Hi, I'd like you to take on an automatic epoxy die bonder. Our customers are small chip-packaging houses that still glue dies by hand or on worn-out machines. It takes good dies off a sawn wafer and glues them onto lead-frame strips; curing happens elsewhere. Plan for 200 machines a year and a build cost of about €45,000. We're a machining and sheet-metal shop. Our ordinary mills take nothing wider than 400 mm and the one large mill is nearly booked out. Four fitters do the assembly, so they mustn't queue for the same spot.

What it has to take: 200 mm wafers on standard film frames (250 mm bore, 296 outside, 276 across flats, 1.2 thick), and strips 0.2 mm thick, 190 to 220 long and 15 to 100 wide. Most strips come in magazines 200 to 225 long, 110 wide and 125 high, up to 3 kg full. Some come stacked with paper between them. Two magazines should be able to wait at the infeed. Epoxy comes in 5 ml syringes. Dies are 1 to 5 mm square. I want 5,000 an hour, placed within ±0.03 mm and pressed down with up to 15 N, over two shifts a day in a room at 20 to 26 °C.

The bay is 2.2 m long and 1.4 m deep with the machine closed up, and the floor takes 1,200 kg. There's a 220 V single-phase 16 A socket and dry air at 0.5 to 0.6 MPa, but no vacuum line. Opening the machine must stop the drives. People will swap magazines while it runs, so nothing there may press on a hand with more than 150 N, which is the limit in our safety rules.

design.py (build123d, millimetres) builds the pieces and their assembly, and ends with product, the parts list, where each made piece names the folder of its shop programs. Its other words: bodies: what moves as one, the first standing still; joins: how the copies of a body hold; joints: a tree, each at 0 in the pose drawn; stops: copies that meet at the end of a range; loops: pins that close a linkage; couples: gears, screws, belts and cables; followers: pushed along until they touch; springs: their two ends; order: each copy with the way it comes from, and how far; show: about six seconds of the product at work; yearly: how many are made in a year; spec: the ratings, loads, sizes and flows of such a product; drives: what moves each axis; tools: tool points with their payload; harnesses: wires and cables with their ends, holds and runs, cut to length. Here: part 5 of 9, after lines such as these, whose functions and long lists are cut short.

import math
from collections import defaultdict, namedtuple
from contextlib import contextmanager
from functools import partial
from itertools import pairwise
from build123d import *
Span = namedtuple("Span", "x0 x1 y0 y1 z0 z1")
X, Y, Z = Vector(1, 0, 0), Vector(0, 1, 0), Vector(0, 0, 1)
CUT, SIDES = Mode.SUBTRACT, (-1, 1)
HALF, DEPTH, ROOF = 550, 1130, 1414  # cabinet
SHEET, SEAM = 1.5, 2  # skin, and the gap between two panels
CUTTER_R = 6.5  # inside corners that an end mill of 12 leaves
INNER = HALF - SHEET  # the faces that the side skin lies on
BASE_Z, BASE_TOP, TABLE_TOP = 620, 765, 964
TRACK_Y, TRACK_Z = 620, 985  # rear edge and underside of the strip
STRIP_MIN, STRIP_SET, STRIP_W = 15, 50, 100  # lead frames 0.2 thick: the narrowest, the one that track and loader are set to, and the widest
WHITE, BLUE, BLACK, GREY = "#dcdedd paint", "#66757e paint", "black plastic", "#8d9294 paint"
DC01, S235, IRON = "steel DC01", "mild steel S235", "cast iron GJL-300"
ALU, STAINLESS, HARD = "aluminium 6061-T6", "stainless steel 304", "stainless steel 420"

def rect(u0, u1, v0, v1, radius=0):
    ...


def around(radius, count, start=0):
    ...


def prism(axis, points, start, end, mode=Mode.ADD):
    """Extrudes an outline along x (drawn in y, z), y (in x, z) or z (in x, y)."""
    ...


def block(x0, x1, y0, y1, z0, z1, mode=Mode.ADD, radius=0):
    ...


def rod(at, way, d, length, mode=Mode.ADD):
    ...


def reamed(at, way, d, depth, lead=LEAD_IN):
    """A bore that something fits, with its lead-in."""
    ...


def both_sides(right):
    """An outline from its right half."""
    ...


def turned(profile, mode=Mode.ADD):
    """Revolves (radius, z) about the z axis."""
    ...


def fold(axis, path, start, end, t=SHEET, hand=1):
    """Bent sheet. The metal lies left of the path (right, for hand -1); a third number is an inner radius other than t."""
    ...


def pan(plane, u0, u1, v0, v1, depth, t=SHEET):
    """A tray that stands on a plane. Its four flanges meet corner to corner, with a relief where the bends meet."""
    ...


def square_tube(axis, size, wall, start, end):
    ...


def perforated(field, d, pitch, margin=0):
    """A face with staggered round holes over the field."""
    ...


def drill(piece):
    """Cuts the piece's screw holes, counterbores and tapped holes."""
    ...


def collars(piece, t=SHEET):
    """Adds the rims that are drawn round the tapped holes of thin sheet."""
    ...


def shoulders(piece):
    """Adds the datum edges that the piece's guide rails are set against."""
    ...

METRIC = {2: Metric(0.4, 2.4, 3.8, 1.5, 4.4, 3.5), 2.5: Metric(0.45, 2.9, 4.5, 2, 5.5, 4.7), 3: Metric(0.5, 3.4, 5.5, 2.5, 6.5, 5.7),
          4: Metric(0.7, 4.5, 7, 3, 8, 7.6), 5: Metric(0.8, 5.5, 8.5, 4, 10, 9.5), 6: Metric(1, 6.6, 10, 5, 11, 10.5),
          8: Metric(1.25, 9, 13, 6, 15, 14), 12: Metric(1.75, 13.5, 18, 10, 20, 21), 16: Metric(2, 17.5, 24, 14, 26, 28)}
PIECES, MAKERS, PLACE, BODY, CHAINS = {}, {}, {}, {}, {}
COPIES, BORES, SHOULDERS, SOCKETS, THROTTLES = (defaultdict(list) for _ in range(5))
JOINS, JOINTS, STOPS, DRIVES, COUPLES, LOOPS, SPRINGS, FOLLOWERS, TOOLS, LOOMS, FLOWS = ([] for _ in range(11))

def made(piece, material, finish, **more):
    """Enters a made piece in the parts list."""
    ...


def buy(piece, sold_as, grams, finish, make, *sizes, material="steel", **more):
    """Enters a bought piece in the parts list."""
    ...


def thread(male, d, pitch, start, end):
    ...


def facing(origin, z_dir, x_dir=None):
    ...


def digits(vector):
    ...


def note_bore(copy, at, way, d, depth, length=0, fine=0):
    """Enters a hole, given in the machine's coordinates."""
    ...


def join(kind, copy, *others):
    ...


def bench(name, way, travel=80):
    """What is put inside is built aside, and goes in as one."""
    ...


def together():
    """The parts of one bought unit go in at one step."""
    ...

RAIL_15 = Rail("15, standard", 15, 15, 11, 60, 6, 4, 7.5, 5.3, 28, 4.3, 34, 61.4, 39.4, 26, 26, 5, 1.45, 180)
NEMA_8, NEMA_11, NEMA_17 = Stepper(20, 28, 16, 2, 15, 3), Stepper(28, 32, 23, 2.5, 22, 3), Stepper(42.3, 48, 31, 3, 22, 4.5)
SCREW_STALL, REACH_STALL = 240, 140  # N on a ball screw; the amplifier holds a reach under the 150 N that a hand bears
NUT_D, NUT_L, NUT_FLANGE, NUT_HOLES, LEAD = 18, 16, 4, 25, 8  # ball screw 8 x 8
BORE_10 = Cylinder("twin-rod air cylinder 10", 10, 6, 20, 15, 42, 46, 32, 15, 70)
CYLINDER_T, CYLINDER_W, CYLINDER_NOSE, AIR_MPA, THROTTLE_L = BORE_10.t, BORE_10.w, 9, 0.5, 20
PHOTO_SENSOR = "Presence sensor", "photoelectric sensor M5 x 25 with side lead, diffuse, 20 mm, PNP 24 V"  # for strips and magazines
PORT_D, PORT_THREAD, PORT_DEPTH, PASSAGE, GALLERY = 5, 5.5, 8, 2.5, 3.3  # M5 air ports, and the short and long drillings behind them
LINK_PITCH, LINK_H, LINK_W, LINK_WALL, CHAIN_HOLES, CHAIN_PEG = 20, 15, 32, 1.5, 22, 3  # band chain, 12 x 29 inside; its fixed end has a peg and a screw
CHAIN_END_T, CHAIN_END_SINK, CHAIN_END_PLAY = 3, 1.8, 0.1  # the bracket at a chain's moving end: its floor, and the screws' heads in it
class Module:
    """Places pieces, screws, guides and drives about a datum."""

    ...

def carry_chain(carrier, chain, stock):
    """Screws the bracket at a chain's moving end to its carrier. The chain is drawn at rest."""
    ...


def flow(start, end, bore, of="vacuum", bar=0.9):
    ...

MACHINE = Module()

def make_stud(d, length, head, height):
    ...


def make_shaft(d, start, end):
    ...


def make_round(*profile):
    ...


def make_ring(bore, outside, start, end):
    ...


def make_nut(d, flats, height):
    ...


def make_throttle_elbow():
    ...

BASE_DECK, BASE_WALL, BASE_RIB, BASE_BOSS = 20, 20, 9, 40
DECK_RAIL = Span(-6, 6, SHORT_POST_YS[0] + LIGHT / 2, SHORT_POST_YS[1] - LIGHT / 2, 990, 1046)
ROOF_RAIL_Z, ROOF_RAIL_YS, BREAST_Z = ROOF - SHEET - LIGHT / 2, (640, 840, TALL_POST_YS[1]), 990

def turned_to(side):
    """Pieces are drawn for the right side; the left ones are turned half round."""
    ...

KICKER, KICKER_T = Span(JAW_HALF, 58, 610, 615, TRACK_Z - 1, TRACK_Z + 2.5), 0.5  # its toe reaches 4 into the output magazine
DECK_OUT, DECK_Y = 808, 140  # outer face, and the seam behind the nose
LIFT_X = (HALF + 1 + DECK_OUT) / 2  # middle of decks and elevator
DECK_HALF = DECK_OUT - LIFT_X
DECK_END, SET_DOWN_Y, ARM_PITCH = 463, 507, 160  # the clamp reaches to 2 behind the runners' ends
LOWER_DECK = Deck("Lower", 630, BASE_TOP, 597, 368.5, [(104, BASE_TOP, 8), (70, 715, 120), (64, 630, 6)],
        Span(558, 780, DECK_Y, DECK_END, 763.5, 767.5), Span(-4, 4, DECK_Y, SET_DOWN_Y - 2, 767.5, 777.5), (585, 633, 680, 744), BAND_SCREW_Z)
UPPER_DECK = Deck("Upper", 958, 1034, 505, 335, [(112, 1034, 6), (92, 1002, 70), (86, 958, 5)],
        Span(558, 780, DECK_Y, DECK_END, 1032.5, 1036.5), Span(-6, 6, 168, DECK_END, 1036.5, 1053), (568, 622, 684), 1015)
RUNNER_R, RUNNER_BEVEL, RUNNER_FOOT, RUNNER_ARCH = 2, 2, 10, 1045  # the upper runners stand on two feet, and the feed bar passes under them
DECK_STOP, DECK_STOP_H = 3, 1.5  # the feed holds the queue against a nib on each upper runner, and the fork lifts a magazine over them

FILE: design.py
NOSE_X, NOSE_HALF, NOSE_SCREW_Y = (HALF + DECK_OUT) / 2, (DECK_OUT - HALF) / 2 - SHEET, 150
FRONT_BAR = UPPER_DECK.plate._replace(y1=UPPER_DECK.runner.y0, z0=UPPER_DECK.plate.z1, z1=UPPER_DECK.plate.z1 + 12)
ARM, ARM_WALL, ARM_END, ARM_FLANGE, ARM_BOLTS = 40, 4, 799.5, Span(INNER, INNER + 8, -128, 128, -20, 20), (-115, 115)
ARM_HOLE_XS, DECK_HOLE_XS, DECK_RIM = (609, 729), (598, 706), 26
FENCE, FENCE_WALL = UPPER_DECK.runner._replace(x0=752, x1=774, z1=1066), 10  # the outer rail is set to the magazines' length, 180 to 235
FENCE_ARM, FENCE_KNOB_X, FENCE_SLOT = FRONT_BAR._replace(x0=650, x1=FENCE.x1, z0=FRONT_BAR.z1, z1=1055), 690, (660, 724)
FEED_X, FEED_Y, FEED_STROKE, FEED_AS_SHOWN = 645, 185, 250, {-1: 0, 1: 20}  # a rodless cylinder hangs under each upper deck
FEED_CASE, FEED_CAPS = Span(-17, 17, DECK_Y, DECK_END, UPPER_DECK.plate.z0 - 25, UPPER_DECK.plate.z0), (12, 21)
FEED_NOTCH = Span(FEED_X + FEED_CASE.x0 - 1, FEED_X + FEED_CASE.x1 + 1, -ARM, ARM, ARM / 2 + FEED_CASE.z0 - FEED_CASE.z1 - 0.5, ARM)  # in the arms
FEED_SLIDE = Span(-10, 10, FEED_CASE.y0 + FEED_CAPS[0], FEED_CASE.y1 - FEED_CAPS[1] - FEED_STROKE, FEED_CASE.z0 + 4, 1039)
FEED_TABLE = FEED_SLIDE._replace(y0=FEED_Y - 12, z0=FEED_CASE.z1 - 1)  # it stands up through a slot in the deck
FEED_BAR = Span(576, 732, FEED_Y - 6, FEED_Y + 6, FEED_SLIDE.z1, FEED_SLIDE.z1 + 5)
DECK_PINS, DECK_PIN_D, DECK_PIN_L = {-1: (584, 668), 1: (584, 724)}, 5, 62  # two of the bar's three holes take pins, to suit the magazines
GUIDE_PIN_AT = (767, 402)  # on the lower output deck, beside the magazines' outer ends
PUSHER_STROKE, PUSHER_CAPS, PUSHER_SLIDE = 200, (10, 32), (40, 19)  # rodless cylinder: its end caps, and its slide's length and height
PUSHER = Span(-812 - PUSHER_STROKE - sum(PUSHER_CAPS) - PUSHER_SLIDE[0], -812, 589, 606, TRACK_Z - 14, TRACK_Z + 14)
PUSHER_X = PUSHER.x0 + PUSHER_CAPS[0] + PUSHER_SLIDE[0] / 2  # the middle of its slide
PUSHER_Y, PUSHER_Z = UPPER_DECK.middle + ARM_PITCH / 2, UPPER_DECK.plate.z0 - ARM
PUSHER_ARM, PUSHER_LEG, PUSHER_BOLTS = Span(PUSHER.x0, -712, 560, PUSHER.y0, PUSHER_Z - 15, PUSHER_Z), 38, (-770, -730)
PUSHER_COVER = Span(PUSHER.x0 - 4, PUSHER.x1, PUSHER_ARM.y0 - SHEET, 624, 970, 1004)
FINGER = Span(PUSHER_X - 20, -DECK_OUT - 2, PUSHER.y0 + PUSHER_SLIDE[1], PUSHER.y0 + PUSHER_SLIDE[1] + 4, TRACK_Z - 2.5, TRACK_Z + 2.5)


@made("Deck arm", S235, BLUE)
def make_deck_arm():
    with BuildPart() as part:
        square_tube("x", ARM, ARM_WALL, ARM_FLANGE.x1, ARM_END)
        drill("Deck arm")
    return part.part


@made("Upper deck arm", S235, BLUE)
def make_upper_deck_arm():
    with BuildPart() as part:
        square_tube("x", ARM, ARM_WALL, ARM_FLANGE.x1, ARM_END)
        block(*FEED_NOTCH, CUT)
        drill("Upper deck arm")
    return part.part


@made("Arm flange", S235, BLUE)
def make_arm_flange():
    with BuildPart() as part:
        prism("x", rect(*ARM_FLANGE[2:], 4), ARM_FLANGE.x0, ARM_FLANGE.x1)
        drill("Arm flange")
    return part.part


def nose_path(deck):
    return [(DECK_Y - 1, deck.z1), *deck.nose, (DECK_Y - 1, deck.z0)]


def outside(path):
    """The outline of a cheek that covers the end of a wrap with this path."""
    return [(p[0], p[1], p[2] + SHEET) if len(p) > 2 else p for p in path]


def deck_side(deck):
    half = (deck.end - DECK_Y) / 2
    fold("y", [(DECK_OUT - DECK_RIM, deck.z0), (DECK_OUT, deck.z0), (DECK_OUT, deck.z1, 5), (DECK_OUT - DECK_RIM, deck.z1)], -half - 1, half + 1)


def flat(span):
    """A flat piece is drawn about its middle plane, and turned over for the left side."""
    return span._replace(z0=(span.z0 - span.z1) / 2, z1=(span.z1 - span.z0) / 2)


def laid_on(side, span, y=0):
    return facing((0, y, (span.z0 + span.z1) / 2), Z * side, X * side)


def centred(span):
    """A bar is drawn about its middle in y, and turned half round for the left side."""
    return span._replace(y0=(span.y0 - span.y1) / 2, y1=(span.y1 - span.y0) / 2)


def stood_on(side, span):
    return Pos(0, (span.y0 + span.y1) / 2) * turned_to(side)


@made("Lower nose", DC01, BLUE)
def make_lower_nose():
    with BuildPart() as part:
        fold("x", nose_path(LOWER_DECK), -NOSE_HALF, NOSE_HALF)
    return part.part


@made("Upper nose", DC01, BLUE)
def make_upper_nose():
    with BuildPart() as part:
        fold("x", nose_path(UPPER_DECK), -NOSE_HALF, NOSE_HALF)
    return part.part


@made("Lower nose cheek", DC01, BLUE)
def make_lower_nose_cheek():
    with BuildPart() as part:
        prism("x", outside(nose_path(LOWER_DECK)), -SHEET / 2, SHEET / 2)
    return part.part


@made("Upper nose cheek", DC01, BLUE)
def make_upper_nose_cheek():
    with BuildPart() as part:
        prism("x", outside(nose_path(UPPER_DECK)), -SHEET / 2, SHEET / 2)
    return part.part


def inner_cheek(deck):
    """Its tail is screwed to the cabinet."""
    end, top = NOSE_SCREW_Y + 20, deck.z1 - 3
    prism("x", [(end, top, 3), (DECK_Y - 1, top), *outside(nose_path(deck)[:-1]), (end, deck.z0, 3)], -SHEET / 2, SHEET / 2)
    drill(f"{deck.title} inner cheek")


@made("Lower inner cheek", DC01, BLUE)
def make_lower_inner_cheek():
    with BuildPart() as part:
        inner_cheek(LOWER_DECK)
    return part.part


@made("Upper inner cheek", DC01, BLUE)
def make_upper_inner_cheek():
    with BuildPart() as part:
        inner_cheek(UPPER_DECK)
    return part.part


@made("Lower deck side", DC01, BLUE)
def make_lower_deck_side():
    with BuildPart() as part:
        deck_side(LOWER_DECK)
    return part.part


@made("Upper deck side", DC01, BLUE)
def make_upper_deck_side():
    with BuildPart() as part:
        deck_side(UPPER_DECK)
    return part.part


@made("Pusher deck side", DC01, BLUE)
def make_pusher_deck_side():
    y = (DECK_Y + UPPER_DECK.end) / 2 - PUSHER_Y
    with BuildPart() as part:
        deck_side(UPPER_DECK)
        prism("x", rect(y - 22, y + 22, PUSHER_ARM.z0 - 12, PUSHER_Z + 2, 2), DECK_OUT - SHEET, DECK_OUT, CUT)
    return part.part


@made("Lower deck plate", STAINLESS, "stainless steel")
def make_lower_deck_plate():
    with BuildPart() as part:
        block(*flat(LOWER_DECK.plate), radius=2)
        drill("Lower deck plate")
    return part.part


@made("Lower runner", STAINLESS, "polished stainless steel")
def make_lower_runner():
    r = LOWER_DECK.runner
    with BuildPart() as part:
        prism("y", rect(r.x0, r.x1, r.z0, r.z1, RUNNER_R), r.y0, r.y1)
    return part.part


@made("Upper deck plate", STAINLESS, "stainless steel")
def make_upper_deck_plate():
    p, s = flat(UPPER_DECK.plate), FEED_TABLE
    with BuildPart() as part:
        block(*p, radius=2)
        block(FEED_X + s.x0 - 1, FEED_X + s.x1 + 1, s.y0 - 1, s.y1 + FEED_STROKE + 1, p.z0, p.z1, CUT, 2)
        drill("Upper deck plate")
    return part.part


def arch(bar):
    block(*bar._replace(y0=bar.y0 + RUNNER_FOOT, y1=bar.y1 - RUNNER_FOOT, z1=RUNNER_ARCH), CUT)


@made("Upper runner", STAINLESS, "polished stainless steel")
def make_upper_runner():
    r, nib = UPPER_DECK.runner, DECK_END - DECK_STOP
    with BuildPart() as part:
        prism("x", [(r.y0, r.z0), (r.y1, r.z0), (r.y1, r.z1 + DECK_STOP_H), (nib, r.z1 + DECK_STOP_H), (nib, r.z1), (r.y0 + 2 * RUNNER_BEVEL, r.z1),
                (r.y0, r.z1 - RUNNER_BEVEL)], r.x0, r.x1)
        arch(r)
    return part.part


@made("Deck front bar", STAINLESS, "stainless steel")
def make_deck_front_bar():
    with BuildPart() as part:
        block(*centred(FRONT_BAR))
        drill("Deck front bar")
    return part.part


@made("Magazine fence", S235, "nickel")
def make_magazine_fence():
    """Its ledge is the outer runner, and its wall guides the magazines' ends."""
    f = centred(FENCE)
    with BuildPart() as part:
        block(*f)
        block(*f._replace(x1=f.x1 - FENCE_WALL, z0=UPPER_DECK.runner.z1), CUT)
        arch(f)
    return part.part


@made("Fence arm", S235, "nickel")
def make_fence_arm():
    a, r = centred(FENCE_ARM), METRIC[6].clear / 2
    with BuildPart() as part:
        block(*a)
        block(*a._replace(x0=a.x1 - FENCE_WALL, z1=FENCE.z1))
        block(*FENCE_SLOT, -r, r, a.z0, a.z1, CUT, r)
    return part.part


@made("Feed bar", STAINLESS, "stainless steel")
def make_feed_bar():
    with BuildPart() as part:
        block(*flat(FEED_BAR))
        drill("Feed bar")
    return part.part


def make_feed_case():
    c, s = FEED_CASE, FEED_SLIDE
    with BuildPart() as case:
        block(*c)
        block(*c._replace(y0=s.y0, y1=s.y1 + FEED_STROKE, z0=s.z0), CUT)
        rod((0, c.y0, (s.z0 + c.z1) / 2), Y, 12, c.y1 - c.y0)
    return case.part


def make_feed_slide():
    c, s = FEED_CASE, FEED_SLIDE
    with BuildPart() as slide:
        block(c.x0, c.x1, s.y0, s.y1, s.z0 + 0.1, c.z1 - 1)
        block(*FEED_TABLE, radius=2)
        rod((0, c.y0, (s.z0 + c.z1) / 2), Y, 12.1, c.y1 - c.y0, CUT)
    return slide.part


@made("Pusher arm", ALU, "aluminium")
def make_pusher_arm():
    """From under the deck round the magazine's way, to carry the cylinder in line with the strip."""
    a, front, rear, inner, outer = PUSHER_ARM, PUSHER_Y - ARM / 2, PUSHER_Y + ARM / 2, PUSHER.x1, PUSHER.x1 - PUSHER_LEG
    with BuildPart() as part:
        prism("z", [(a.x1, front, 3), (a.x1, rear, 3), (inner, rear, 4.5), (inner, a.y1), (a.x0, a.y1), (a.x0, a.y0), (outer, a.y0, CUTTER_R),
                (outer, front, 12)], a.z0, a.z1)
        drill("Pusher arm")
    return part.part


@made("Pusher finger", STAINLESS, "stainless steel")
def make_pusher_finger():
    """Drawn back, it is clear of a magazine 250 long. The notch in its tip takes the edge of one strip."""
    f, root = FINGER, PUSHER_X + 20
    with BuildPart() as part:
        prism("y", [(f.x0, f.z0 - 5, 2), (root, f.z0 - 5), (root + 20, f.z0), (f.x1, f.z0), (f.x1 - 1, TRACK_Z), (f.x1, f.z1), (root + 20, f.z1),
                (root, f.z1 + 5), (f.x0, f.z1 + 5, 2)], f.y0, f.y1)
        drill("Pusher finger")
    return part.part


@made("Pusher cover", DC01, "#c9a21c paint")
def make_pusher_cover():
    c = PUSHER_COVER
    with BuildPart() as part:
        fold("x", [(c.y1, c.z0), (c.y1, c.z1), (c.y0, c.z1), (c.y0, c.z0)], c.x0, c.x1)
        block(c.x1 - PUSHER_LEG - 8, c.x1, c.y0, c.y0 + SHEET, c.z0, PUSHER_Z + 1, CUT)  # for the arm
        drill("Pusher cover")
    return part.part


def make_pusher_case():
    p = PUSHER
    with BuildPart() as case:
        block(*p)
        block(p.x0 + PUSHER_CAPS[0], p.x1 - PUSHER_CAPS[1], p.y0 + 4, p.y1, p.z0, p.z1, CUT)
        rod((p.x0, p.y0 + 10.5, TRACK_Z), X, 8, p.x1 - p.x0)
    return case.part


def make_pusher_slide():
    p, (length, height) = PUSHER, PUSHER_SLIDE
    with BuildPart() as slide:
        block(PUSHER_X - length / 2, PUSHER_X + length / 2, p.y0 + 4.1, p.y0 + height, p.z0, p.z1)
        rod((p.x0, p.y0 + 10.5, TRACK_Z), X, 8.1, p.x1 - p.x0, CUT)
    return slide.part


def make_wing_knob():
    with BuildPart() as knob:
        turned([(0, -16), (3, -16), (3, 0), (8, 0), (7, 8), (0, 8)])
        block(-22, 22, -8, 8, 7, 15, radius=7)
        fillet(knob.edges().group_by(Axis.Z)[-1], 2.5)
    return knob.part


@contextmanager
def outrigger(s, middle, top, wall, stock, piece="Deck arm"):
    """Two arms on one flange, each given with its place. What is put inside belongs to the weldment, which is then bolted to the wall."""
    m, z = MACHINE, top - ARM / 2
    with bench(f"outrigger {len(COPIES['Arm flange']) + 1}", X * s, 300):
        flange = m.put("Arm flange", at=Pos(0, middle, z) * turned_to(s))
        arms = {m.put(piece, X * s, at=Pos(0, y, z) * turned_to(s)): y for y in (middle - ARM_PITCH / 2, middle + ARM_PITCH / 2)}
        join("weld", flange, *arms)
        yield arms
    m.screws(8, {flange: 8}, wall, [(s * INNER, middle + y, z + 6) for y in ARM_BOLTS], X * s, stock)


def fit_pusher(deck_arm):
    """The cylinder's 14 N don't crumple a strip that jams; its far switch then stays open, and the machine stops."""
    m, p, a = MACHINE, PUSHER, PUSHER_ARM
    sold_as = f"guided rodless air cylinder 6 x {PUSHER_STROKE}, magnetically coupled, with throttled push-in ports 4 and reed switches, 0.5 MPa"
    with bench("pusher", -X, 120):
        arm = m.put("Pusher arm")
        with together():
            case = m.put(buy("Pusher cylinder", sold_as, 130, "aluminium", make_pusher_case, material="aluminium"), Y)
            slide = m.put(buy("Pusher slide", sold_as, 40, "aluminium", make_pusher_slide, material="aluminium"), Y, "pusher")
        m.screws(3, {case: p.y1 - p.y0}, arm, [(x, p.y0, TRACK_Z) for x in (p.x0 + 5, p.x1 - 10)], Y, a.y1 - a.y0, 5)
        m.screws(3, {m.put("Pusher finger", Y, "pusher"): FINGER.y1 - FINGER.y0}, slide, [(PUSHER_X + 12 * i, FINGER.y0, TRACK_Z) for i in SIDES],
                Y, 0, deep=4.5)
    m.screws(6, {arm: a.z1 - a.z0}, deck_arm, [(x, PUSHER_Y, PUSHER_Z) for x in PUSHER_BOLTS], -Z, ARM_WALL)
    m.screws(3, {m.put("Pusher cover"): SHEET}, arm, [(x, a.y0, TRACK_Z) for x in (p.x0 + 25, p.x1 - PUSHER_LEG - 16)], -Y, a.y1 - a.y0, button=True)
    m.joint("pusher", "slide", "frame", (PUSHER_X, FINGER.y0, TRACK_Z), X, (0, PUSHER_STROKE), after={"input reach": -REACH_AS_SHOWN[-1]})
    STOPS.extend({"joint": "pusher", "at": end, "between": [slide, case]} for end in (0, PUSHER_STROKE))
    DRIVES.append({"joint": "pusher", "by": [case, slide], "rated": 10, "peak": 14, "speed": 150})


def deck_pin(into, at, stock):
    pin = buy("Deck pin", f"stainless pin {DECK_PIN_D} x {DECK_PIN_L} with one end M4 x 5", 10, "stainless steel", make_stud, 4, 5, DECK_PIN_D,
            DECK_PIN_L, threads=[thread(True, 4, 0.7, (0, 0, 0), (0, 0, -5))])
    MACHINE.stud(pin, 4, 5, into, at, Z, stock)


def fit_lower_runners(s, plate):
    """Each magazine that is set down pushes the earlier ones along them."""
    p = LOWER_DECK.plate
    join("weld", plate, *(MACHINE.put("Lower runner", at=Pos(s * x, 0)) for x in LOWER_DECK.runner_xs))
    if s > 0:
        deck_pin(plate, (*GUIDE_PIN_AT, p.z1), p.z1 - p.z0)


def fit_feed(s, name, plate):
    """Two pins push the queue rearward. Three full magazines of 3 kg drag with 22 N, and the cylinder gives 39."""
    m, axis, c, b, shift, t = Module(s * FEED_X), f"{name} feed", FEED_CASE, FEED_BAR, FEED_AS_SHOWN[s], UPPER_DECK.plate.z1 - UPPER_DECK.plate.z0
    sold_as = f"guided rodless air cylinder 10 x {FEED_STROKE}, magnetically coupled, with throttled push-in ports 4 and reed switches, 0.5 MPa"
    with together():
        case = m.put(buy("Feed cylinder", sold_as, 290, "aluminium", make_feed_case, material="aluminium"), -Z)
        slide = m.put(buy("Feed slide", sold_as, 80, "aluminium", make_feed_slide, material="aluminium"), -Z, axis, Pos(0, shift))
    m.screws(4, {case: c.z1 - c.z0}, plate, [(0, y, c.z1) for y in (c.y0 + 6, c.y1 - 6)], -Z, t, 8.5, deep=t)
    bar = MACHINE.put("Feed bar", X * s, axis, laid_on(s, b, shift), travel=220)
    m.screws(3, {bar: b.z1 - b.z0}, slide, [(5 * i, FEED_Y + shift, b.z0) for i in SIDES], Z, 0, deep=7.5)
    for x in DECK_PINS[s]:
        deck_pin(bar, (s * x, FEED_Y + shift, b.z1), b.z1 - b.z0)
    travel = (-shift, FEED_STROKE - shift)
    m.joint(axis, "slide", "frame", (0, FEED_Y + shift, b.z0), Y, travel)
    STOPS.extend({"joint": axis, "at": end, "between": [slide, case]} for end in travel)
    DRIVES.append({"joint": axis, "by": [case, slide], "rated": 25, "peak": 39, "speed": 60})


def fit_upper_runners(s, plate):
    m, p, a = MACHINE, UPPER_DECK.plate, FENCE_ARM
    join("weld", plate, *(m.put("Upper runner", at=Pos(s * x, 0)) for x in UPPER_DECK.runner_xs))  # TIG, as on the lower deck
    bar, y = m.put("Deck front bar", -Y, at=stood_on(s, FRONT_BAR)), (a.y0 + a.y1) / 2
    join("weld", plate, bar)
    with bench(f"fence {s + 2}", Z):
        fence, arm = m.put("Magazine fence", at=stood_on(s, FENCE)), m.put("Fence arm", -Y, at=stood_on(s, a))
    join("weld", fence, arm)
    knob = buy("Fence knob", "wing knob M6 x 16", 16, BLACK, make_wing_knob, material="PA6", threads=[thread(True, 6, 1, (0, 0, 0), (0, 0, -16))])
    m.put(knob, at=Pos(s * FENCE_KNOB_X, y, a.z1))
    note_bore(bar, Vector(s * FENCE_KNOB_X, y, a.z0), -Z, 6, a.z0 - p.z1, a.z0 - p.z1)


def fit_deck(s, name, deck):
    m, top, upper = MACHINE, deck.plate.z0, deck is UPPER_DECK
    wall, skin = (COPIES["Deck rail"][s > 0], ("Left wall-1", "Shelf-1")[s > 0]) if upper else ("Base-1", COPIES["Corner strip"][s > 0])
    pusher = upper and s < 0
    with outrigger(s, deck.middle, top, wall, *((12, "Upper deck arm") if upper else (60,))) as arms:
        with bench(f"{deck.title.lower()} deck cover {s + 2}", X * s, 300):
            nose = m.put(f"{deck.title} nose", at=Pos(s * NOSE_X, 0))
            inner, outer = (m.put(f"{deck.title} {kind} cheek", X * (s * i), at=Pos(s * (NOSE_X + i * (NOSE_HALF + SHEET / 2)), 0))
                    for i, kind in zip(SIDES, ("inner", "nose")))
            side = m.put("Pusher deck side" if pusher else f"{deck.title} deck side", Y, at=Pos(0, (DECK_Y + deck.end) / 2) * turned_to(s))
    join("weld", nose, inner, outer)
    join("weld", side, outer, *arms)
    m.screws(4, {skin: SHEET, inner: SHEET}, wall, [(s * INNER, NOSE_SCREW_Y, deck.screw)], X * s, 12 if upper else BASE_WALL, button=True)
    with bench(f"{deck.title.lower()} deck {s + 2}", Z):
        plate = m.put(f"{deck.title} deck plate", at=laid_on(s, deck.plate))
        if upper:
            fit_upper_runners(s, plate)
            fit_feed(s, name, plate)
        else:
            fit_lower_runners(s, plate)
    for (arm, y), x in zip(arms.items(), DECK_HOLE_XS):
        m.screws(4, {plate: deck.plate.z1 - top}, arm, [(s * x, y, top)], Z, ARM_WALL, button=True)
    if pusher:
        fit_pusher(arm)


# ---------------------------------------------------------------- elevators, about the middle of the decks; drawn back, with a magazine's middle at the track

LIFT_ARMS_Y, LIFT_SCREW_Y, LIFT_RAIL_X, LIFT_TRAVEL, LIFT_LEAD = 970, 985, 55, (-134, 151), 10
HOUSING_TOP = 1283
LIFT_SHELF = Span(-90, 90, 870, 1070, LOWER_DECK.plate.z0, LOWER_DECK.plate.z0 + 16)
LIFT_COLUMN = Span(-75, 75, LIFT_SCREW_Y + 22, LIFT_SCREW_Y + 42, LIFT_SHELF.z1, HOUSING_TOP - SHEET)
SERVO_SIZE, SERVO_L, SERVO_FLANGE, SERVO_PILOT, SERVO_HOLES, SUPPORT_L = 40, 110, 5, 30, 46, 25
LIFT_THREAD_Z, LIFT_THREAD_L, LIFT_BLOCK_Z, LIFT_HOME = 851, 360, 1062, 143  # at home, the fork is level with the upper deck; ball screw 12 x 10
LIFT_TABLE = Span(-70, 70, 657, LIFT_COLUMN.y0 - 4, 1017, 1031)
LIFT_BACK = Span(-74, 74, LIFT_COLUMN.y0 - RAIL_15.top - 30, LIFT_COLUMN.y0 - RAIL_15.top, LIFT_TABLE.z1, 1093)
LIFT_CHAIN_R, LIFT_CHAIN_X, LIFT_CHAIN_Z, LIFT_CHAIN_BEND, LIFT_EAR = 38, 94, 1030, 934.5, 25  # it hangs in a loop
CLAMP_PLATE = Span(-98, 98, TRACK_Y + 5, TRACK_Y + 17, 1052, 1172)
REACH, REACH_AS_SHOWN, REACH_BLOCKS, REACH_SCREW = 160, {-1: SET_DOWN_Y - CLAMP_PLATE.y0, 1: 0}, (858, 923), (46, 964)
CLAMP_RIBS, CLAMP_GROOVE, CLAMP_HOLES = (-84, -42, 0, 42, 84), 3.5, 8
FORK_BAR = CLAMP_PLATE._replace(y1=CLAMP_PLATE.y1 - 0.1, z0=909, z1=940)  # the magazine stands on the fork, against this bar
FORK_BACK = Span(-58, 58, CLAMP_PLATE.y1 + 1, CLAMP_PLATE.y1 + 13, FORK_BAR.z0, LIFT_TABLE.z0 - RAIL_15.top)
FORK = Span(-86, 86, CLAMP_PLATE.y0 - 70, FORK_BAR.y1 - 0.4, FORK_BAR.z0 - 6, FORK_BAR.z0)
FORK_XS, TINE_W, FORK_SCREW_XS = (-77.5, 30), 17, (-52, 52)  # the tines pass between the runners of both decks, and beside the feed pins
CLAMP_JAW = FORK._replace(y0=CLAMP_PLATE.y0 - 24, z0=CLAMP_PLATE.z0 - 6, z1=CLAMP_PLATE.z0)
CLAMP_STROKE, CLAMP_LEAST = 100, 70  # plate and jaw come down on any magazine from 70 to 170 high
CLAMP_OUT, CLAMP_NOSE = CLAMP_JAW.z0 - FORK.z1 - CLAMP_LEAST, CLAMP_PLATE.z1 - BORE_10.dead - CLAMP_STROKE
CLAMP_SLIDE = Span(70, 90, CLAMP_PLATE.y1, CLAMP_PLATE.y1 + 8, 833, CLAMP_PLATE.z0 + 18)  # it hangs from the plate, through a guide on the bar
SLIDE_GUIDE, SLIDE_PLAY = Span(62, 98, FORK_BAR.y1, CLAMP_SLIDE.y1 + 6, FORK_BAR.z0, FORK_BAR.z1), 0.1
REACH_RAM = Span(-66, 66, FORK_BACK.y1, 943, FORK_BACK.z1 - 12, FORK_BACK.z1)
REACH_LUG = Span(REACH_SCREW[0] - 19, REACH_SCREW[0] + 19, 879, 891, REACH_SCREW[1] - 13, REACH_RAM.z0)
REACH_PLATE = Span(REACH_SCREW[0] - 22, REACH_SCREW[0] + 22, 902, 912, REACH_SCREW[1] - 22, LIFT_TABLE.z0)
AIR_BAR_T, AIR_BAR_Y = 12, CLAMP_PLATE.y1 + 14
CLAMP_HOSES = ((1142, 148, 1176, 1143), (1082, 165, 1183, 1157))  # height of the throttle, reach and crest of the loop, height of the port
ELBOW_LEANS = (-25, 0)
HOUSING = [(1100, 640), (1100, HOUSING_TOP, 3), (685, HOUSING_TOP, 3), (655, 1250, 3), (655, 1196)]
HOUSING_TOE, HOUSING_SCREW_YS, HOUSING_SCREW_Z = LOWER_DECK.end + 3, (662, 804, 1048), 703
KNOCKOUT, KNOCKOUT_WEB = (740, 850, 768, 910), 8
SIDE_BOX = Span(DECK_OUT, DECK_OUT + 25, 717, 835, 1034, 1210)


@made("Lift shelf", ALU, "black anodised aluminium")
def make_lift_shelf():
    with BuildPart() as part:
        block(*LIFT_SHELF, radius=6)
        reamed((0, LIFT_SCREW_Y, LIFT_SHELF.z0), Z, SERVO_PILOT + 0.1, 16)
        drill("Lift shelf")
    return part.part

@made("Lift column", ALU, "black anodised aluminium")
def make_lift_column():
    c, ear, low, high = LIFT_COLUMN, LIFT_CHAIN_X + LINK_W / 2, LIFT_CHAIN_Z, LIFT_CHAIN_Z + 50
    with BuildPart() as part:
        prism("y", [(c.x0, c.z0), (c.x1, c.z0), (c.x1, low, 11), (ear, low, 3), (ear, high, 3), (c.x1, high, 11), (c.x1, c.z1), (c.x0, c.z1)], c.y0,
                c.y1)
        shoulders("Lift column")
        drill("Lift column")
    return part.part


@made("Lift table", ALU, "black anodised aluminium")
def make_lift_table():
    t, back, ear, face = LIFT_TABLE, LIFT_BACK.y1 - 1, LIFT_CHAIN_X + LINK_W / 2, LIFT_COLUMN.y0 - 2 * LIFT_CHAIN_R - LINK_H - CHAIN_END_T
    with BuildPart() as part:
        prism("z", [(t.x0, t.y0), (t.x1, t.y0), (t.x1, face - LIFT_EAR, CUTTER_R), (ear, face - LIFT_EAR, 3), (ear, face), (t.x1, face, CUTTER_R),
                *both_sides([(t.x1, back), (30, back, CUTTER_R), (30, t.y1)])], t.z0, t.z1)
        reamed((0, LIFT_SCREW_Y, t.z0), Z, 24.1, t.z1 - t.z0)
        shoulders("Lift table")
        drill("Lift table")
    return part.part


@made("Lift back", ALU, "black anodised aluminium")
def make_lift_back():
    b = LIFT_BACK
    with BuildPart() as part:
        block(*b)
        block(-14, 14, b.y1 - 8, b.y1, b.z0, b.z1, CUT)  # clears the nut
        drill("Lift back")
    return part.part


@made("Reach ram", ALU, "black anodised aluminium")
def make_reach_ram():
    r = REACH_RAM
    with BuildPart() as part:
        right = [(24, r.y0 + 10, CUTTER_R), (24, r.y0), (r.x1, r.y0), (r.x1, REACH_LUG.y1 + 2), (20, REACH_LUG.y1 + 2, CUTTER_R), (20, r.y1)]
        prism("z", both_sides(right), r.z0, r.z1)
        block(-42, 42, r.y0 + 30, 800, r.z0, r.z1, CUT, 12)
        drill("Reach ram")
    return part.part


@made("Reach lug", ALU, "black anodised aluminium")
def make_reach_lug():
    with BuildPart() as part:
        block(*REACH_LUG)
        reamed((REACH_SCREW[0], REACH_LUG.y1, REACH_SCREW[1]), -Y, NUT_D, 12)
        drill("Reach lug")
    return part.part


@made("Reach motor plate", ALU, "black anodised aluminium")
def make_reach_motor_plate():
    with BuildPart() as part:
        block(*REACH_PLATE)
        reamed((REACH_SCREW[0], REACH_PLATE.y1, REACH_SCREW[1]), -Y, NEMA_17.pilot + 0.1, 10)
        drill("Reach motor plate")
    return part.part


@made("Clamp plate", ALU, "nickel")
def make_clamp_plate():
    p = CLAMP_PLATE
    with BuildPart() as part:
        block(*p)
        for a, b in zip(CLAMP_RIBS, CLAMP_RIBS[1:]):  # the magazine bears on the ribs between these reliefs
            block(a + 6, b - 6, p.y0, p.y0 + 1, p.z0, p.z1, CUT)
            for x in (a + 6, b - 6 - CLAMP_GROOVE):
                block(x, x + CLAMP_GROOVE, p.y0, p.y0 + 2.5, p.z0, p.z1, CUT)
        for x in CLAMP_RIBS[1::2]:
            for z in (p.z0 + CLAMP_HOLES, p.z1 - CLAMP_HOLES):
                rod((x, p.y0, z), Y, 4.5, p.y1 - p.y0, CUT)
        drill("Clamp plate")
    return part.part


@made("Fork carrier", ALU, "nickel")
def make_fork_carrier():
    """Two legs hang it from the ram; the rods of the clamp's cylinder stand on the web between them."""
    b, k, half = FORK_BAR, FORK_BACK, CYLINDER_W / 2 + 7
    with BuildPart() as part:
        block(*k)
        block(*k._replace(y0=b.y1, z1=b.z1))
        for z0, z1 in ((k.z0 - 20, b.z1), (CLAMP_NOSE - CYLINDER_NOSE - CLAMP_OUT, k.z1 + 20)):
            prism("y", rect(-half, half, z0, z1, CUTTER_R), b.y1, k.y1, CUT)
        block(*b)
        drill("Fork carrier")
    return part.part


def comb(span):
    """A bar with two tines."""
    c, half = flat(span), TINE_W / 2
    tines = [corner for x in FORK_XS for corner in ((x - half, CLAMP_PLATE.y0), (x - half, c.y0, 4), (x + half, c.y0, 4), (x + half, CLAMP_PLATE.y0))]
    prism("z", [*tines[1:], (c.x1, CLAMP_PLATE.y0), (c.x1, c.y1), (c.x0, c.y1)], c.z0, c.z1)


@made("Magazine fork", STAINLESS, "stainless steel")
def make_magazine_fork():
    with BuildPart() as part:
        comb(FORK)
        drill("Magazine fork")
    return part.part


@made("Magazine jaw", STAINLESS, "stainless steel")
def make_magazine_jaw():
    with BuildPart() as part:
        comb(CLAMP_JAW)
        drill("Magazine jaw")
    return part.part


def midway(span):
    """Drawn about its middle in x, so that it serves both sides."""
    return span._replace(x0=(span.x0 - span.x1) / 2, x1=(span.x1 - span.x0) / 2)


@made("Clamp slide", STAINLESS, "stainless steel")
def make_clamp_slide():
    with BuildPart() as part:
        block(*midway(CLAMP_SLIDE))
        drill("Clamp slide")
    return part.part


@made("Slide guide", "acetal (POM)", BLACK)
def make_slide_guide():
    g, s = midway(SLIDE_GUIDE), midway(CLAMP_SLIDE)
    with BuildPart() as part:
        block(*g)
        block(s.x0 - SLIDE_PLAY, s.x1 + SLIDE_PLAY, g.y0, s.y1 + SLIDE_PLAY, g.z0, g.z1, CUT)
        drill("Slide guide")
    return part.part


@made("Clamp air bar", ALU, "aluminium")
def make_clamp_air_bar():
    p = CLAMP_PLATE
    with BuildPart() as part:
        block(-AIR_BAR_T / 2, AIR_BAR_T / 2, p.y0, AIR_BAR_Y, (p.z0 - p.z1) / 2, (p.z1 - p.z0) / 2)
        drill("Clamp air bar")
    return part.part


@made("Housing wrap", DC01, WHITE)
def make_housing_wrap():
    with BuildPart() as part:
        fold("x", HOUSING, SHEET - DECK_HALF, DECK_HALF - SHEET)
        drill("Housing wrap")
    return part.part


@made("Housing side", DC01, WHITE)
def make_housing_side():
    y0, y1, z0, z1 = KNOCKOUT
    with BuildPart() as part:
        prism("x", [*outside(HOUSING[:-1]), (HOUSING[-1][0], BASE_TOP), (HOUSING_TOE, BASE_TOP), (HOUSING_TOE, HOUSING[0][1])], -SHEET / 2, SHEET / 2)
        ys, zs = (y0 + KNOCKOUT_WEB, y1 - KNOCKOUT_WEB), (z0 + KNOCKOUT_WEB, z1 - KNOCKOUT_WEB)
        for slit in ((*ys, z0, z0 + SHEET), (*ys, z1 - SHEET, z1), (y0, y0 + SHEET, *zs), (y1 - SHEET, y1, *zs)):
            prism("x", rect(*slit), -SHEET, SHEET, CUT)
        drill("Housing side")
    return part.part


@made("Housing angle", DC01, BLUE)
def make_housing_angle():
    x, z, half = DECK_OUT - SHEET, LIFT_SHELF.z0 + 3, (HOUSING_SCREW_YS[-1] - HOUSING_SCREW_YS[0]) / 2 + 15
    with BuildPart() as part:
        fold("y", [(x, HOUSING_SCREW_Z - 14), (x, z), (x - DECK_RIM, z)], -half, half, 3)
        drill("Housing angle")
    return part.part


@made("Side box", DC01, WHITE)
def make_side_box():
    b = SIDE_BOX
    with BuildPart() as part:
        pan(Plane.ZY.offset(-b.x1), b.z0, b.z1, b.y0, b.y1, b.x1 - b.x0)
        drill("Side box")
    return part.part


def make_wire_handle(span, reach, d):
    with BuildPart() as handle:
        with BuildLine(Plane.XZ) as path:
            FilletPolyline((-span / 2, 0), (-span / 2, reach), (span / 2, reach), (span / 2, 0), radius=12)
        sweep(Face(Wire.make_circle(d / 2, Plane((-span / 2, 0, 0)))), path.line)
    return handle.part


def make_servo():
    a, b = SERVO_SIZE / 2, 7
    with BuildPart() as motor:
        block(-a, a, -a, a, -SERVO_FLANGE, 0, radius=2)
        prism("z", [(a, -b), (a, b), (b, a), (-b, a), (-a, b), (-a, -b), (-b, -a), (b, -a)], -SERVO_L, -SERVO_FLANGE)
        rod((0, 0, 0), Z, SERVO_PILOT, 2.5)
        rod((0, 0, 2.5), -Z, 8.1, 22.6, CUT)
    return motor.part


def make_screw_support(length, bore):
    with BuildPart() as support:
        prism("z", [(-30, 22), (30, 22), (30, -10.5), (17, -10.5), (17, -17), (-17, -17), (-17, -10.5), (-30, -10.5)], 0, length)
        rod((0, 0, 0), Z, bore, length, CUT)
    return support.part


def make_lift_nut():
    with BuildPart() as nut:
        rod((0, 0, 0), -Z, 40, 10)
        block(-20, 20, -15, 15, -10, 0, Mode.INTERSECT)
        rod((0, 0, 0), Z, 24, 30)
        rod((0, 0, -10), Z, 12.2, 40, CUT)
    return nut.part


def fit_lift(m, name, side):
    """Column, ball screw, braked servo and the table that they raise. The coupling slips at 204 N raising and 38 N lowering: with the
    carriage's 72 N, and 30 N of magazine, the fork presses on a hand or a jam with less than 150 N either way."""
    lift, rotor, c, t, y = f"{name} lift", f"{name} lift screw", LIFT_COLUMN, LIFT_TABLE, LIFT_SCREW_Y
    servo = "AC servo motor 40 flange, 230 V 0.1 kW, 3000 rpm, brake"
    ball_screw = f"ball screw and nut 12 x {LIFT_LEAD}, thread {LIFT_THREAD_L} long, 3.9 kN"
    m.joint(lift, "slide", "frame", (0, LIFT_BACK.y1, LIFT_BLOCK_Z), Z, LIFT_TRAVEL,
            **({"after": {"input reach": -REACH_AS_SHOWN[-1]}} if name == "input" else {}))
    m.joint(rotor, "hinge", "frame", (0, y, LIFT_THREAD_Z), Z)
    column, shelf = m.put("Lift column"), m.put("Lift shelf", -Z)
    m.screws(8, {shelf: 16}, column, [(x, c.y0 + 10, c.z0) for x in (-55, 55)], -Z, 100, 8.5)
    guide = m.guide("Lift", lift, RAIL_15, column, [(LIFT_RAIL_X * s, c.y0, LIFT_BLOCK_Z) for s in SIDES], Z, -Y, [0], LIFT_TRAVEL, 20,
            home=LIFT_HOME)
    runs = (LIFT_CHAIN_Z - LIFT_CHAIN_BEND, (t.z0 + t.z1 - LINK_PITCH) / 2 - LIFT_CHAIN_BEND)
    chain = m.chain("Lift", LIFT_CHAIN_R, column, (LIFT_CHAIN_X, c.y0, LIFT_CHAIN_Z), -Z, -Y, runs, 20)
    with bench(f"{name} lift table", -Y):
        table = m.put("Lift table", Z, lift)
        back = m.put("Lift back", Z, lift)
        m.screws(8, {table: 14}, back, [(x, (LIFT_BACK.y0 + LIFT_BACK.y1) / 2, t.z1) for x in (-29, 29)], -Z, 60, 8.5)
        fit_reach(m, name, side, table)
        with together():
            screw = m.put(buy("Lift screw", ball_screw, 360, "ground steel", make_round, (0, -51), (4, -51), (4, -37), (5, -37), (5, 0), (6, 0),
                    (6, LIFT_THREAD_L), (0, LIFT_THREAD_L),
                    threads=[thread(True, 10, 1, (0, 0, -29), (0, 0, -37))]), -Z, rotor, Pos(0, y, LIFT_THREAD_Z), travel=120)
            nut = m.put(buy("Lift nut", ball_screw, 137, "ground steel", make_lift_nut), -Z, lift, Pos(0, y, t.z0))
        m.screws(4, {nut: 10}, table, [(u, y + v, t.z0) for u, v in around(16, 2, 45)], -Z, 14)
        sold_as, seat = "fixed-end support block for a screw journal 10, axis 22 high", Pos(0, y, LIFT_THREAD_Z - 30)
        with together():  # its pair of bearings slips on, and the lock nut clamps it; the screw whirls at 3000 rpm, and runs at 1200
            support = m.put(buy("Fixed support", sold_as, 328, "blackened steel", make_screw_support, SUPPORT_L, 16.1), -Z, at=seat)
            m.put(buy("Fixed support ring", sold_as, 31, "ground steel", make_ring, 10.01, 16, -1, 30), -Z, rotor, seat)
        m.put(buy("Lift lock nut", "bearing lock nut M10 x 1, self-locking", 5, "blackened steel", make_nut, 10, 16, 5,
                threads=[thread(False, 10, 1, (0, 0, 0), (0, 0, 5))]), -Z, rotor, Pos(0, y, LIFT_THREAD_Z - 36))
    m.on_blocks(back, guide, LIFT_BACK.y1 - LIFT_BACK.y0)
    carry_chain(table, chain, LIFT_EAR)
    m.screws(6, {support: 32.5}, column, [(23 * s, c.y0, seat.position.Z + SUPPORT_L / 2) for s in SIDES], -Y, 20, 15)
    sold_as = "wrap-spring slip coupling 25 x 32, slips at 0.36 N m one way and 0.06 N m the other, clamp hubs, bores 8"
    coupling = m.put(buy("Lift coupling", sold_as, 60, "zinc steel", make_round, (4, 0), (12.5, 0), (12.5, 9), (10, 9), (10, 23), (12.5, 23), (12.5, 32),
            (4, 32)), -Z, rotor, Pos(0, y, c.z0 - 2))
    with together():
        case = m.put(buy("Lift motor", servo, 680, "black paint", make_servo), -Z, at=Pos(0, y, LIFT_SHELF.z0))
        shaft = m.put(buy("Lift motor shaft", servo, 20, "ground steel", make_shaft, 8, -20, 25), -Z, rotor, Pos(0, y, LIFT_SHELF.z0))
    m.screws(4, {case: SERVO_FLANGE}, shelf, [(u, y + v, LIFT_SHELF.z0) for u, v in around(SERVO_HOLES / 2, 2, 45)], -Z, 16)
    join("clamp", coupling, shaft, screw)
    COUPLES.append({"follows": rotor, "drive": lift, "ratio": -360 / LIFT_LEAD, "between": [screw, nut], "unit": True})
    DRIVES.append({"joint": lift, "by": [case, shaft], "rated": 180, "peak": 204, "speed": 200, "brake": True})
    return shelf


def fit_reach(m, name, s, table):
    """The ram under the lift table, and the magazine clamp on its end."""
    reach, shift, p, r = f"{name} reach", REACH_AS_SHOWN[s], CLAMP_PLATE, REACH_RAM
    moved, travel, (x, z) = Module(m.datum.X, shift), (-REACH - shift, -shift), REACH_SCREW
    m.joint(reach, "slide", BODY[table], (0, REACH_BLOCKS[0], r.z1), Y, travel)
    guide = moved.guide("Reach", reach, RAIL_15, table, [(0, 0, LIFT_TABLE.z0)], Y, -Z, REACH_BLOCKS, travel, 14, end=-1, datum=-1,
            home=REACH_BLOCKS[1] + travel[1])
    with bench(f"{name} ram", -Z, 40):
        ram, lug = moved.put("Reach ram", -Z, reach), moved.put("Reach lug", -Z, reach)
        moved.screws(3, {ram: 12}, lug, [(x + 14 * i, REACH_LUG.y0 + 6, r.z0) for i in SIDES], Z, 26, 4.5)
    moved.on_blocks(ram, guide, 12, 6.5)
    mount = m.screw_drive(reach, f"{name} reach screw", partial(m.put, "Reach motor plate", Z, BODY[table]), 10, (x, REACH_PLATE.y1, z), -Y,
            198, lug, REACH_PLATE.y1 - REACH_LUG.y1 - shift, 12, X, -1, 100, REACH_STALL)
    m.screws(4, {table: 14}, mount, [(x + 14 * i, REACH_PLATE.y0 + 5, LIFT_TABLE.z0) for i in SIDES], Z, 30)
    with bench(f"{name} clamp", -Y):
        carrier = fit_clamp(moved, name, s)
    moved.screws(5, {carrier: FORK_BACK.y1 - FORK_BACK.y0}, ram, [(u, r.y0, r.z0 + 6) for u in CLAMP_RIBS[1::2]], -Y, 40, 5.5)


def fit_clamp(m, name, s):
    """The fork is fast to the ram. The ribbed plate rides on the cylinder's case, and brings the jaw down on the magazine with 50 N."""
    reach, clamp, p, b, g = f"{name} reach", f"{name} clamp", CLAMP_PLATE, FORK_BAR, SLIDE_GUIDE
    carrier, x = m.put("Fork carrier", -Y, reach), s * (g.x0 + g.x1) / 2
    fork = m.put("Magazine fork", -Z, reach, laid_on(s, FORK))
    m.screws(5, {fork: FORK.z1 - FORK.z0}, carrier, [(u, p.y0 + 6, b.z0) for u in FORK_SCREW_XS], -Z, 30)
    m.sensor(carrier, (0, b.y0, b.z0 + 10), -Y, 0, b.y1 - b.y0, *PHOTO_SENSOR)
    with bench(f"{name} clamp plate", Z, 120):
        plate = m.put("Clamp plate", -Y, clamp)
        cylinder = m.cylinder(clamp, plate, (0, p.y1, CLAMP_NOSE), -Z, Y, CLAMP_STROKE, CLAMP_OUT, 12, 50, foot=reach, first=p.z0 - CLAMP_NOSE + 14)
        jaw = m.put("Magazine jaw", -Z, clamp, laid_on(s, CLAMP_JAW))
        m.screws(4, {jaw: p.z0 - CLAMP_JAW.z0}, plate, [(u, p.y0 + 6.5, p.z0) for u in (-63, 63)], -Z, 40)
        slide = m.put("Clamp slide", Y, clamp, Pos(x, 0))
        m.screws(3, {slide: CLAMP_SLIDE.y1 - p.y1}, plate, [(s * CLAMP_RIBS[-1], p.y1, p.z0 + z) for z in (4, 13)], Y, 12, 3.5)
        bar = m.put("Clamp air bar", X * s, clamp, facing((s * (p.x1 + AIR_BAR_T / 2), 0, (p.z0 + p.z1) / 2), Z * s, X * s))
        m.screws(4, {bar: AIR_BAR_T}, plate, [(s * p.x1, p.y0 + 6, h) for h in (p.z0 + 8, p.z1 - 8)], X * s, 60)
        elbow = buy("Throttle elbow", "one-way throttle valve M5, swivelling elbow, push-in 4", 8, "#d9d9d6 plastic", make_throttle_elbow,
                material="PBT", threads=[thread(True, PORT_D, 0.8, (0, 0, 0), (0, 0, -4))])
        for (height, *_), lean in zip(CLAMP_HOSES, ELBOW_LEANS):  # on the left the hoses hang down, and so pass the pusher
            seat = Vector(s * (p.x1 + AIR_BAR_T), p.y1 + CYLINDER_T / 2, height)
            inlet = m.port(bar, seat - X * (s * AIR_BAR_T), X * -s, 0, through=AIR_BAR_T)
            flow(inlet, m.throttle(bar, seat, X, through=AIR_BAR_T) if s > 0 else
                    m.port(bar, seat, -X, 0, elbow, (-Z).rotate(Axis.X, lean), AIR_BAR_T), 2, "air", 6)
    m.on_rods({carrier: cylinder[1][0].Z - b.z1}, cylinder)
    m.screws(4, {m.put("Slide guide", Y, reach, Pos(x, 0)): g.y1 - g.y0}, carrier, [(x + 14 * i, g.y0, (g.z0 + g.z1) / 2) for i in SIDES], Y,
            b.y1 - b.y0)
    TOOLS.append({"on": fork, "at": digits(m.point((0, p.y0 - 55, FORK.z1))), "payload_kg": 3})
    return carrier


def fit_elevator(s, name):
    m = Module(s * LIFT_X)
    with outrigger(s, LIFT_ARMS_Y, LIFT_SHELF.z0, "Base-1", 60) as arms:
        angle = MACHINE.put("Housing angle", at=Pos(0, (HOUSING_SCREW_YS[0] + HOUSING_SCREW_YS[-1]) / 2) * turned_to(s))
        join("weld", angle, *arms)
    with bench(f"{name} elevator", Z if s > 0 else [Z * 115, Y * 32, Z * 800], 150):
        shelf = fit_lift(m, name, s)
    for arm, y in arms.items():
        MACHINE.screws(5, {shelf: 16}, arm, [(s * x, y, LIFT_SHELF.z0) for x in ARM_HOLE_XS], Z, ARM_WALL, 5.5)
    wire_elevator(s, name)
    with bench(f"{name} housing", X * s, 300):
        side = m.put("Housing side", at=Pos(s * (DECK_HALF - SHEET / 2), 0))
        wrap = m.put("Housing wrap", X * -s)
        join("weld", side, wrap)
        if s > 0:
            b = SIDE_BOX
            with bench("side box", X):
                box, middle = MACHINE.put("Side box"), Vector(b.x1, b.y0 + 16, (b.z0 + b.z1) / 2)
                handle = MACHINE.put(buy("Side handle", "round bow handle 8, holes 156, M4", 28, WHITE, make_wire_handle, 156, 40, 8,
                        material="aluminium"), X, at=facing(middle, X, Z))
                MACHINE.screws(4, {box: SHEET}, handle, [middle + Z * (78 * i) for i in SIDES], -X, 0, button=True, deep=8)
            join("weld", box, side)
    MACHINE.screws(4, {side: SHEET}, angle, [(s * (DECK_OUT - SHEET), y, HOUSING_SCREW_Z) for y in HOUSING_SCREW_YS], X * s, 3, button=True)
    c = LIFT_COLUMN
    m.screws(5, {wrap: SHEET}, COPIES["Lift column"][-1], [((7 - c.x1) * s, (c.y0 + c.y1) / 2, c.z1)], Z, 40, button=True)


# ---------------------------------------------------------------- panels and roof

DOOR_D, DOOR_Z, CREASE_Z, DOOR_TOP, DOOR_SPLIT, KICK = 30, 85, 170, 1008, 30, 10
HOOD_X, HOOD_Z, HOOD_NOSE, RIDGE_Y, HINGE_Y = 175, DOOR_TOP + 3, 1092, 314, 620
SLOPE = math.atan2(ROOF - HOOD_NOSE, RIDGE_Y)
SHELF_Z, COVER_Y, COVER_END = 1050, 215, 721
COVER_X, COVER_BROW = HOOD_X + SEAM, HOOD_NOSE + COVER_Y * math.tan(SLOPE)
SIDE_Y, SIDE_END, WAIST_Z, STRIP_END, STRIP_TOP = DOOR_D + SEAM, 1100, 624, 203, 993
REAR_BROW, REAR_RIDGE = 1358, 1075
HOOD_HEM = [(DOOR_D, HOOD_Z), (DOOR_D, SHELF_Z + 3), (75, SHELF_Z + 3), (345, 1329), (HINGE_Y - SEAM, 1329)]  # lower edge of the hood's cheeks
SIDE_VENT, SIDE_PULL = (205, 1030, 368, 468), (264, 530)
REAR_VENT, ROUND_VENT, REAR_PORT = (-330, 55, 1105, 1190), (-258, 1302, 92), (-59, -31, 1210, 1260)
PANE_T, PANE_LAP = 2, 8
FAN_XS, FAN_Z, FAN_HOLES = (-300, -150), 430, 105
STRIP_SLOT, KICKER_SLOT, GUARD_STEP = (TRACK_Y - STRIP_W - 3, TRACK_Y + 3, TRACK_Z - 2.5, TRACK_Z + 3.5), TRACK_Z + 8.5, 480
GAP_SENSOR = Span(HALF, HALF + 3.5, TRACK_Y - 15, TRACK_Y - 1, TRACK_Z - 26, TRACK_Z - 4)  # looks up between guard and magazine
GAP_SENSOR_Y, GAP_LEAD_Z, GUARD_HOLES = (GAP_SENSOR.y0 + GAP_SENSOR.y1) / 2, GAP_SENSOR.z0 + 5, [(372, 842), (372, 856)]
HOSE_NOTCH = (PUSHER_Y - 5.5, PUSHER_Y + 5.5, 972, DECK_RAIL.z1)  # takes the pusher's hoses and no finger
HATCH = (428, 648, 1054, 1165)
ROOF_WAYS = [(-124, 1000), (330, 905)]  # behind the controllers and the monitor
GAUGE_BAY, GAUGE_SINK, GAUGES = (384, 498, 1086, 1282), 9, [(x, z) for z in (1246, 1177) for x in (415, 469)]


@made("Side panel", DC01, WHITE)
def make_side_panel():
    y, z = SIDE_PULL
    with BuildPart() as part:
        prism("x", rect(SIDE_Y, SIDE_END, DOOR_Z + 3, WAIST_Z, 2), -SHEET / 2, SHEET / 2)
        prism("x", rect(*SIDE_VENT, 28), -SHEET, SHEET, CUT)
        prism("x", rect(y - 44, y + 44, z - 14, z + 14, 2), -SHEET, SHEET, CUT)
        drill("Side panel")
    return part.part


@made("Vent screen", DC01, "#a9aeae paint")
def make_vent_screen():
    with BuildPart() as part:
        extrude(Plane.YZ.offset(-0.5) * perforated(SIDE_VENT, 7, 13, 14), 1, dir=X, clean=False)
    return part.part


@made("Corner strip", DC01, WHITE)
def make_corner_strip():
    with BuildPart() as part:
        prism("x", rect(SIDE_Y, STRIP_END, WAIST_Z + 3, STRIP_TOP, 2), -SHEET / 2, SHEET / 2)
        drill("Corner strip")
    return part.part


@made("Side guard", STAINLESS, "stainless steel")
def make_side_guard():
    """Shuts the side, but for a slot that passes strip and kicker and no finger."""
    front, low, rail, top = STRIP_END + SEAM, BASE_TOP + SEAM, DECK_RAIL.z0 - SEAM, SHELF_Z - SEAM
    y0, y1, z0, z1 = STRIP_SLOT
    with BuildPart() as part:
        prism("x", [(front, low, 2), (COVER_END, low, 2), (COVER_END, top, 2), (GUARD_STEP, top, 2), (GUARD_STEP, rail, 2), (front, rail, 2)],
                -SHEET / 2, SHEET / 2)
        prism("x", [(y0, z0, 1), (y1, z0, 1), (y1, KICKER_SLOT, 1), (KICKER.y0 - 4, KICKER_SLOT, 1), (KICKER.y0 - 4, z1, 1), (y0, z1, 1)],
                -SHEET, SHEET, CUT)
        prism("x", rect(*HOSE_NOTCH, 5), -SHEET, SHEET, CUT)
        for at in GUARD_HOLES:
            rod((-SHEET, *at), X, 4, 2 * SHEET, CUT)
        drill("Side guard")
    return part.part


@made("Rear side panel", DC01, WHITE)
def make_rear_side_panel():
    y, z = COVER_END + SEAM, BASE_TOP + SEAM
    with BuildPart() as part:
        prism("x", [(y, z), (SIDE_END, z), (SIDE_END, REAR_BROW - 4), (DEPTH, REAR_BROW - 4), (DEPTH, REAR_BROW), (REAR_RIDGE, ROOF), (y, ROOF)],
                -SHEET / 2, SHEET / 2)
        drill("Rear side panel")
    return part.part


@made("Left wall", DC01, WHITE)
def make_left_wall():
    with BuildPart() as part:
        prism("x", [(SIDE_Y, STRIP_TOP + 3), (STRIP_END, STRIP_TOP + 3), (STRIP_END, UPPER_DECK.z1 + SEAM),
                (GUARD_STEP - SEAM, UPPER_DECK.z1 + SEAM), (GUARD_STEP - SEAM, SHELF_Z), (COVER_END, SHELF_Z), (COVER_END, ROOF),
                (HINGE_Y + SEAM, ROOF), (HINGE_Y + SEAM, HOOD_HEM[4][1] - 3), *((y + SEAM, z - 3) for y, z in HOOD_HEM[3:0:-1])], -HALF, -INNER)
        drill("Left wall")
    return part.part


@made("Roof", DC01, WHITE)
def make_roof():
    end = ROOF_RAIL_YS[2] - 11
    with BuildPart() as part:
        prism("z", [(-INNER, HINGE_Y + SEAM), (HOOD_X, HINGE_Y + SEAM), (HOOD_X, COVER_END + SEAM), (INNER, COVER_END + SEAM), (INNER, end),
                (-INNER, end)], ROOF - SHEET, ROOF)
        collars("Roof")
        drill("Roof")
    return part.part


def rear_pan(z0, z1):
    fold("z", [(HALF, SIDE_END + SEAM), (HALF, DEPTH), (-HALF, DEPTH), (-HALF, SIDE_END + SEAM)], z0, z1)
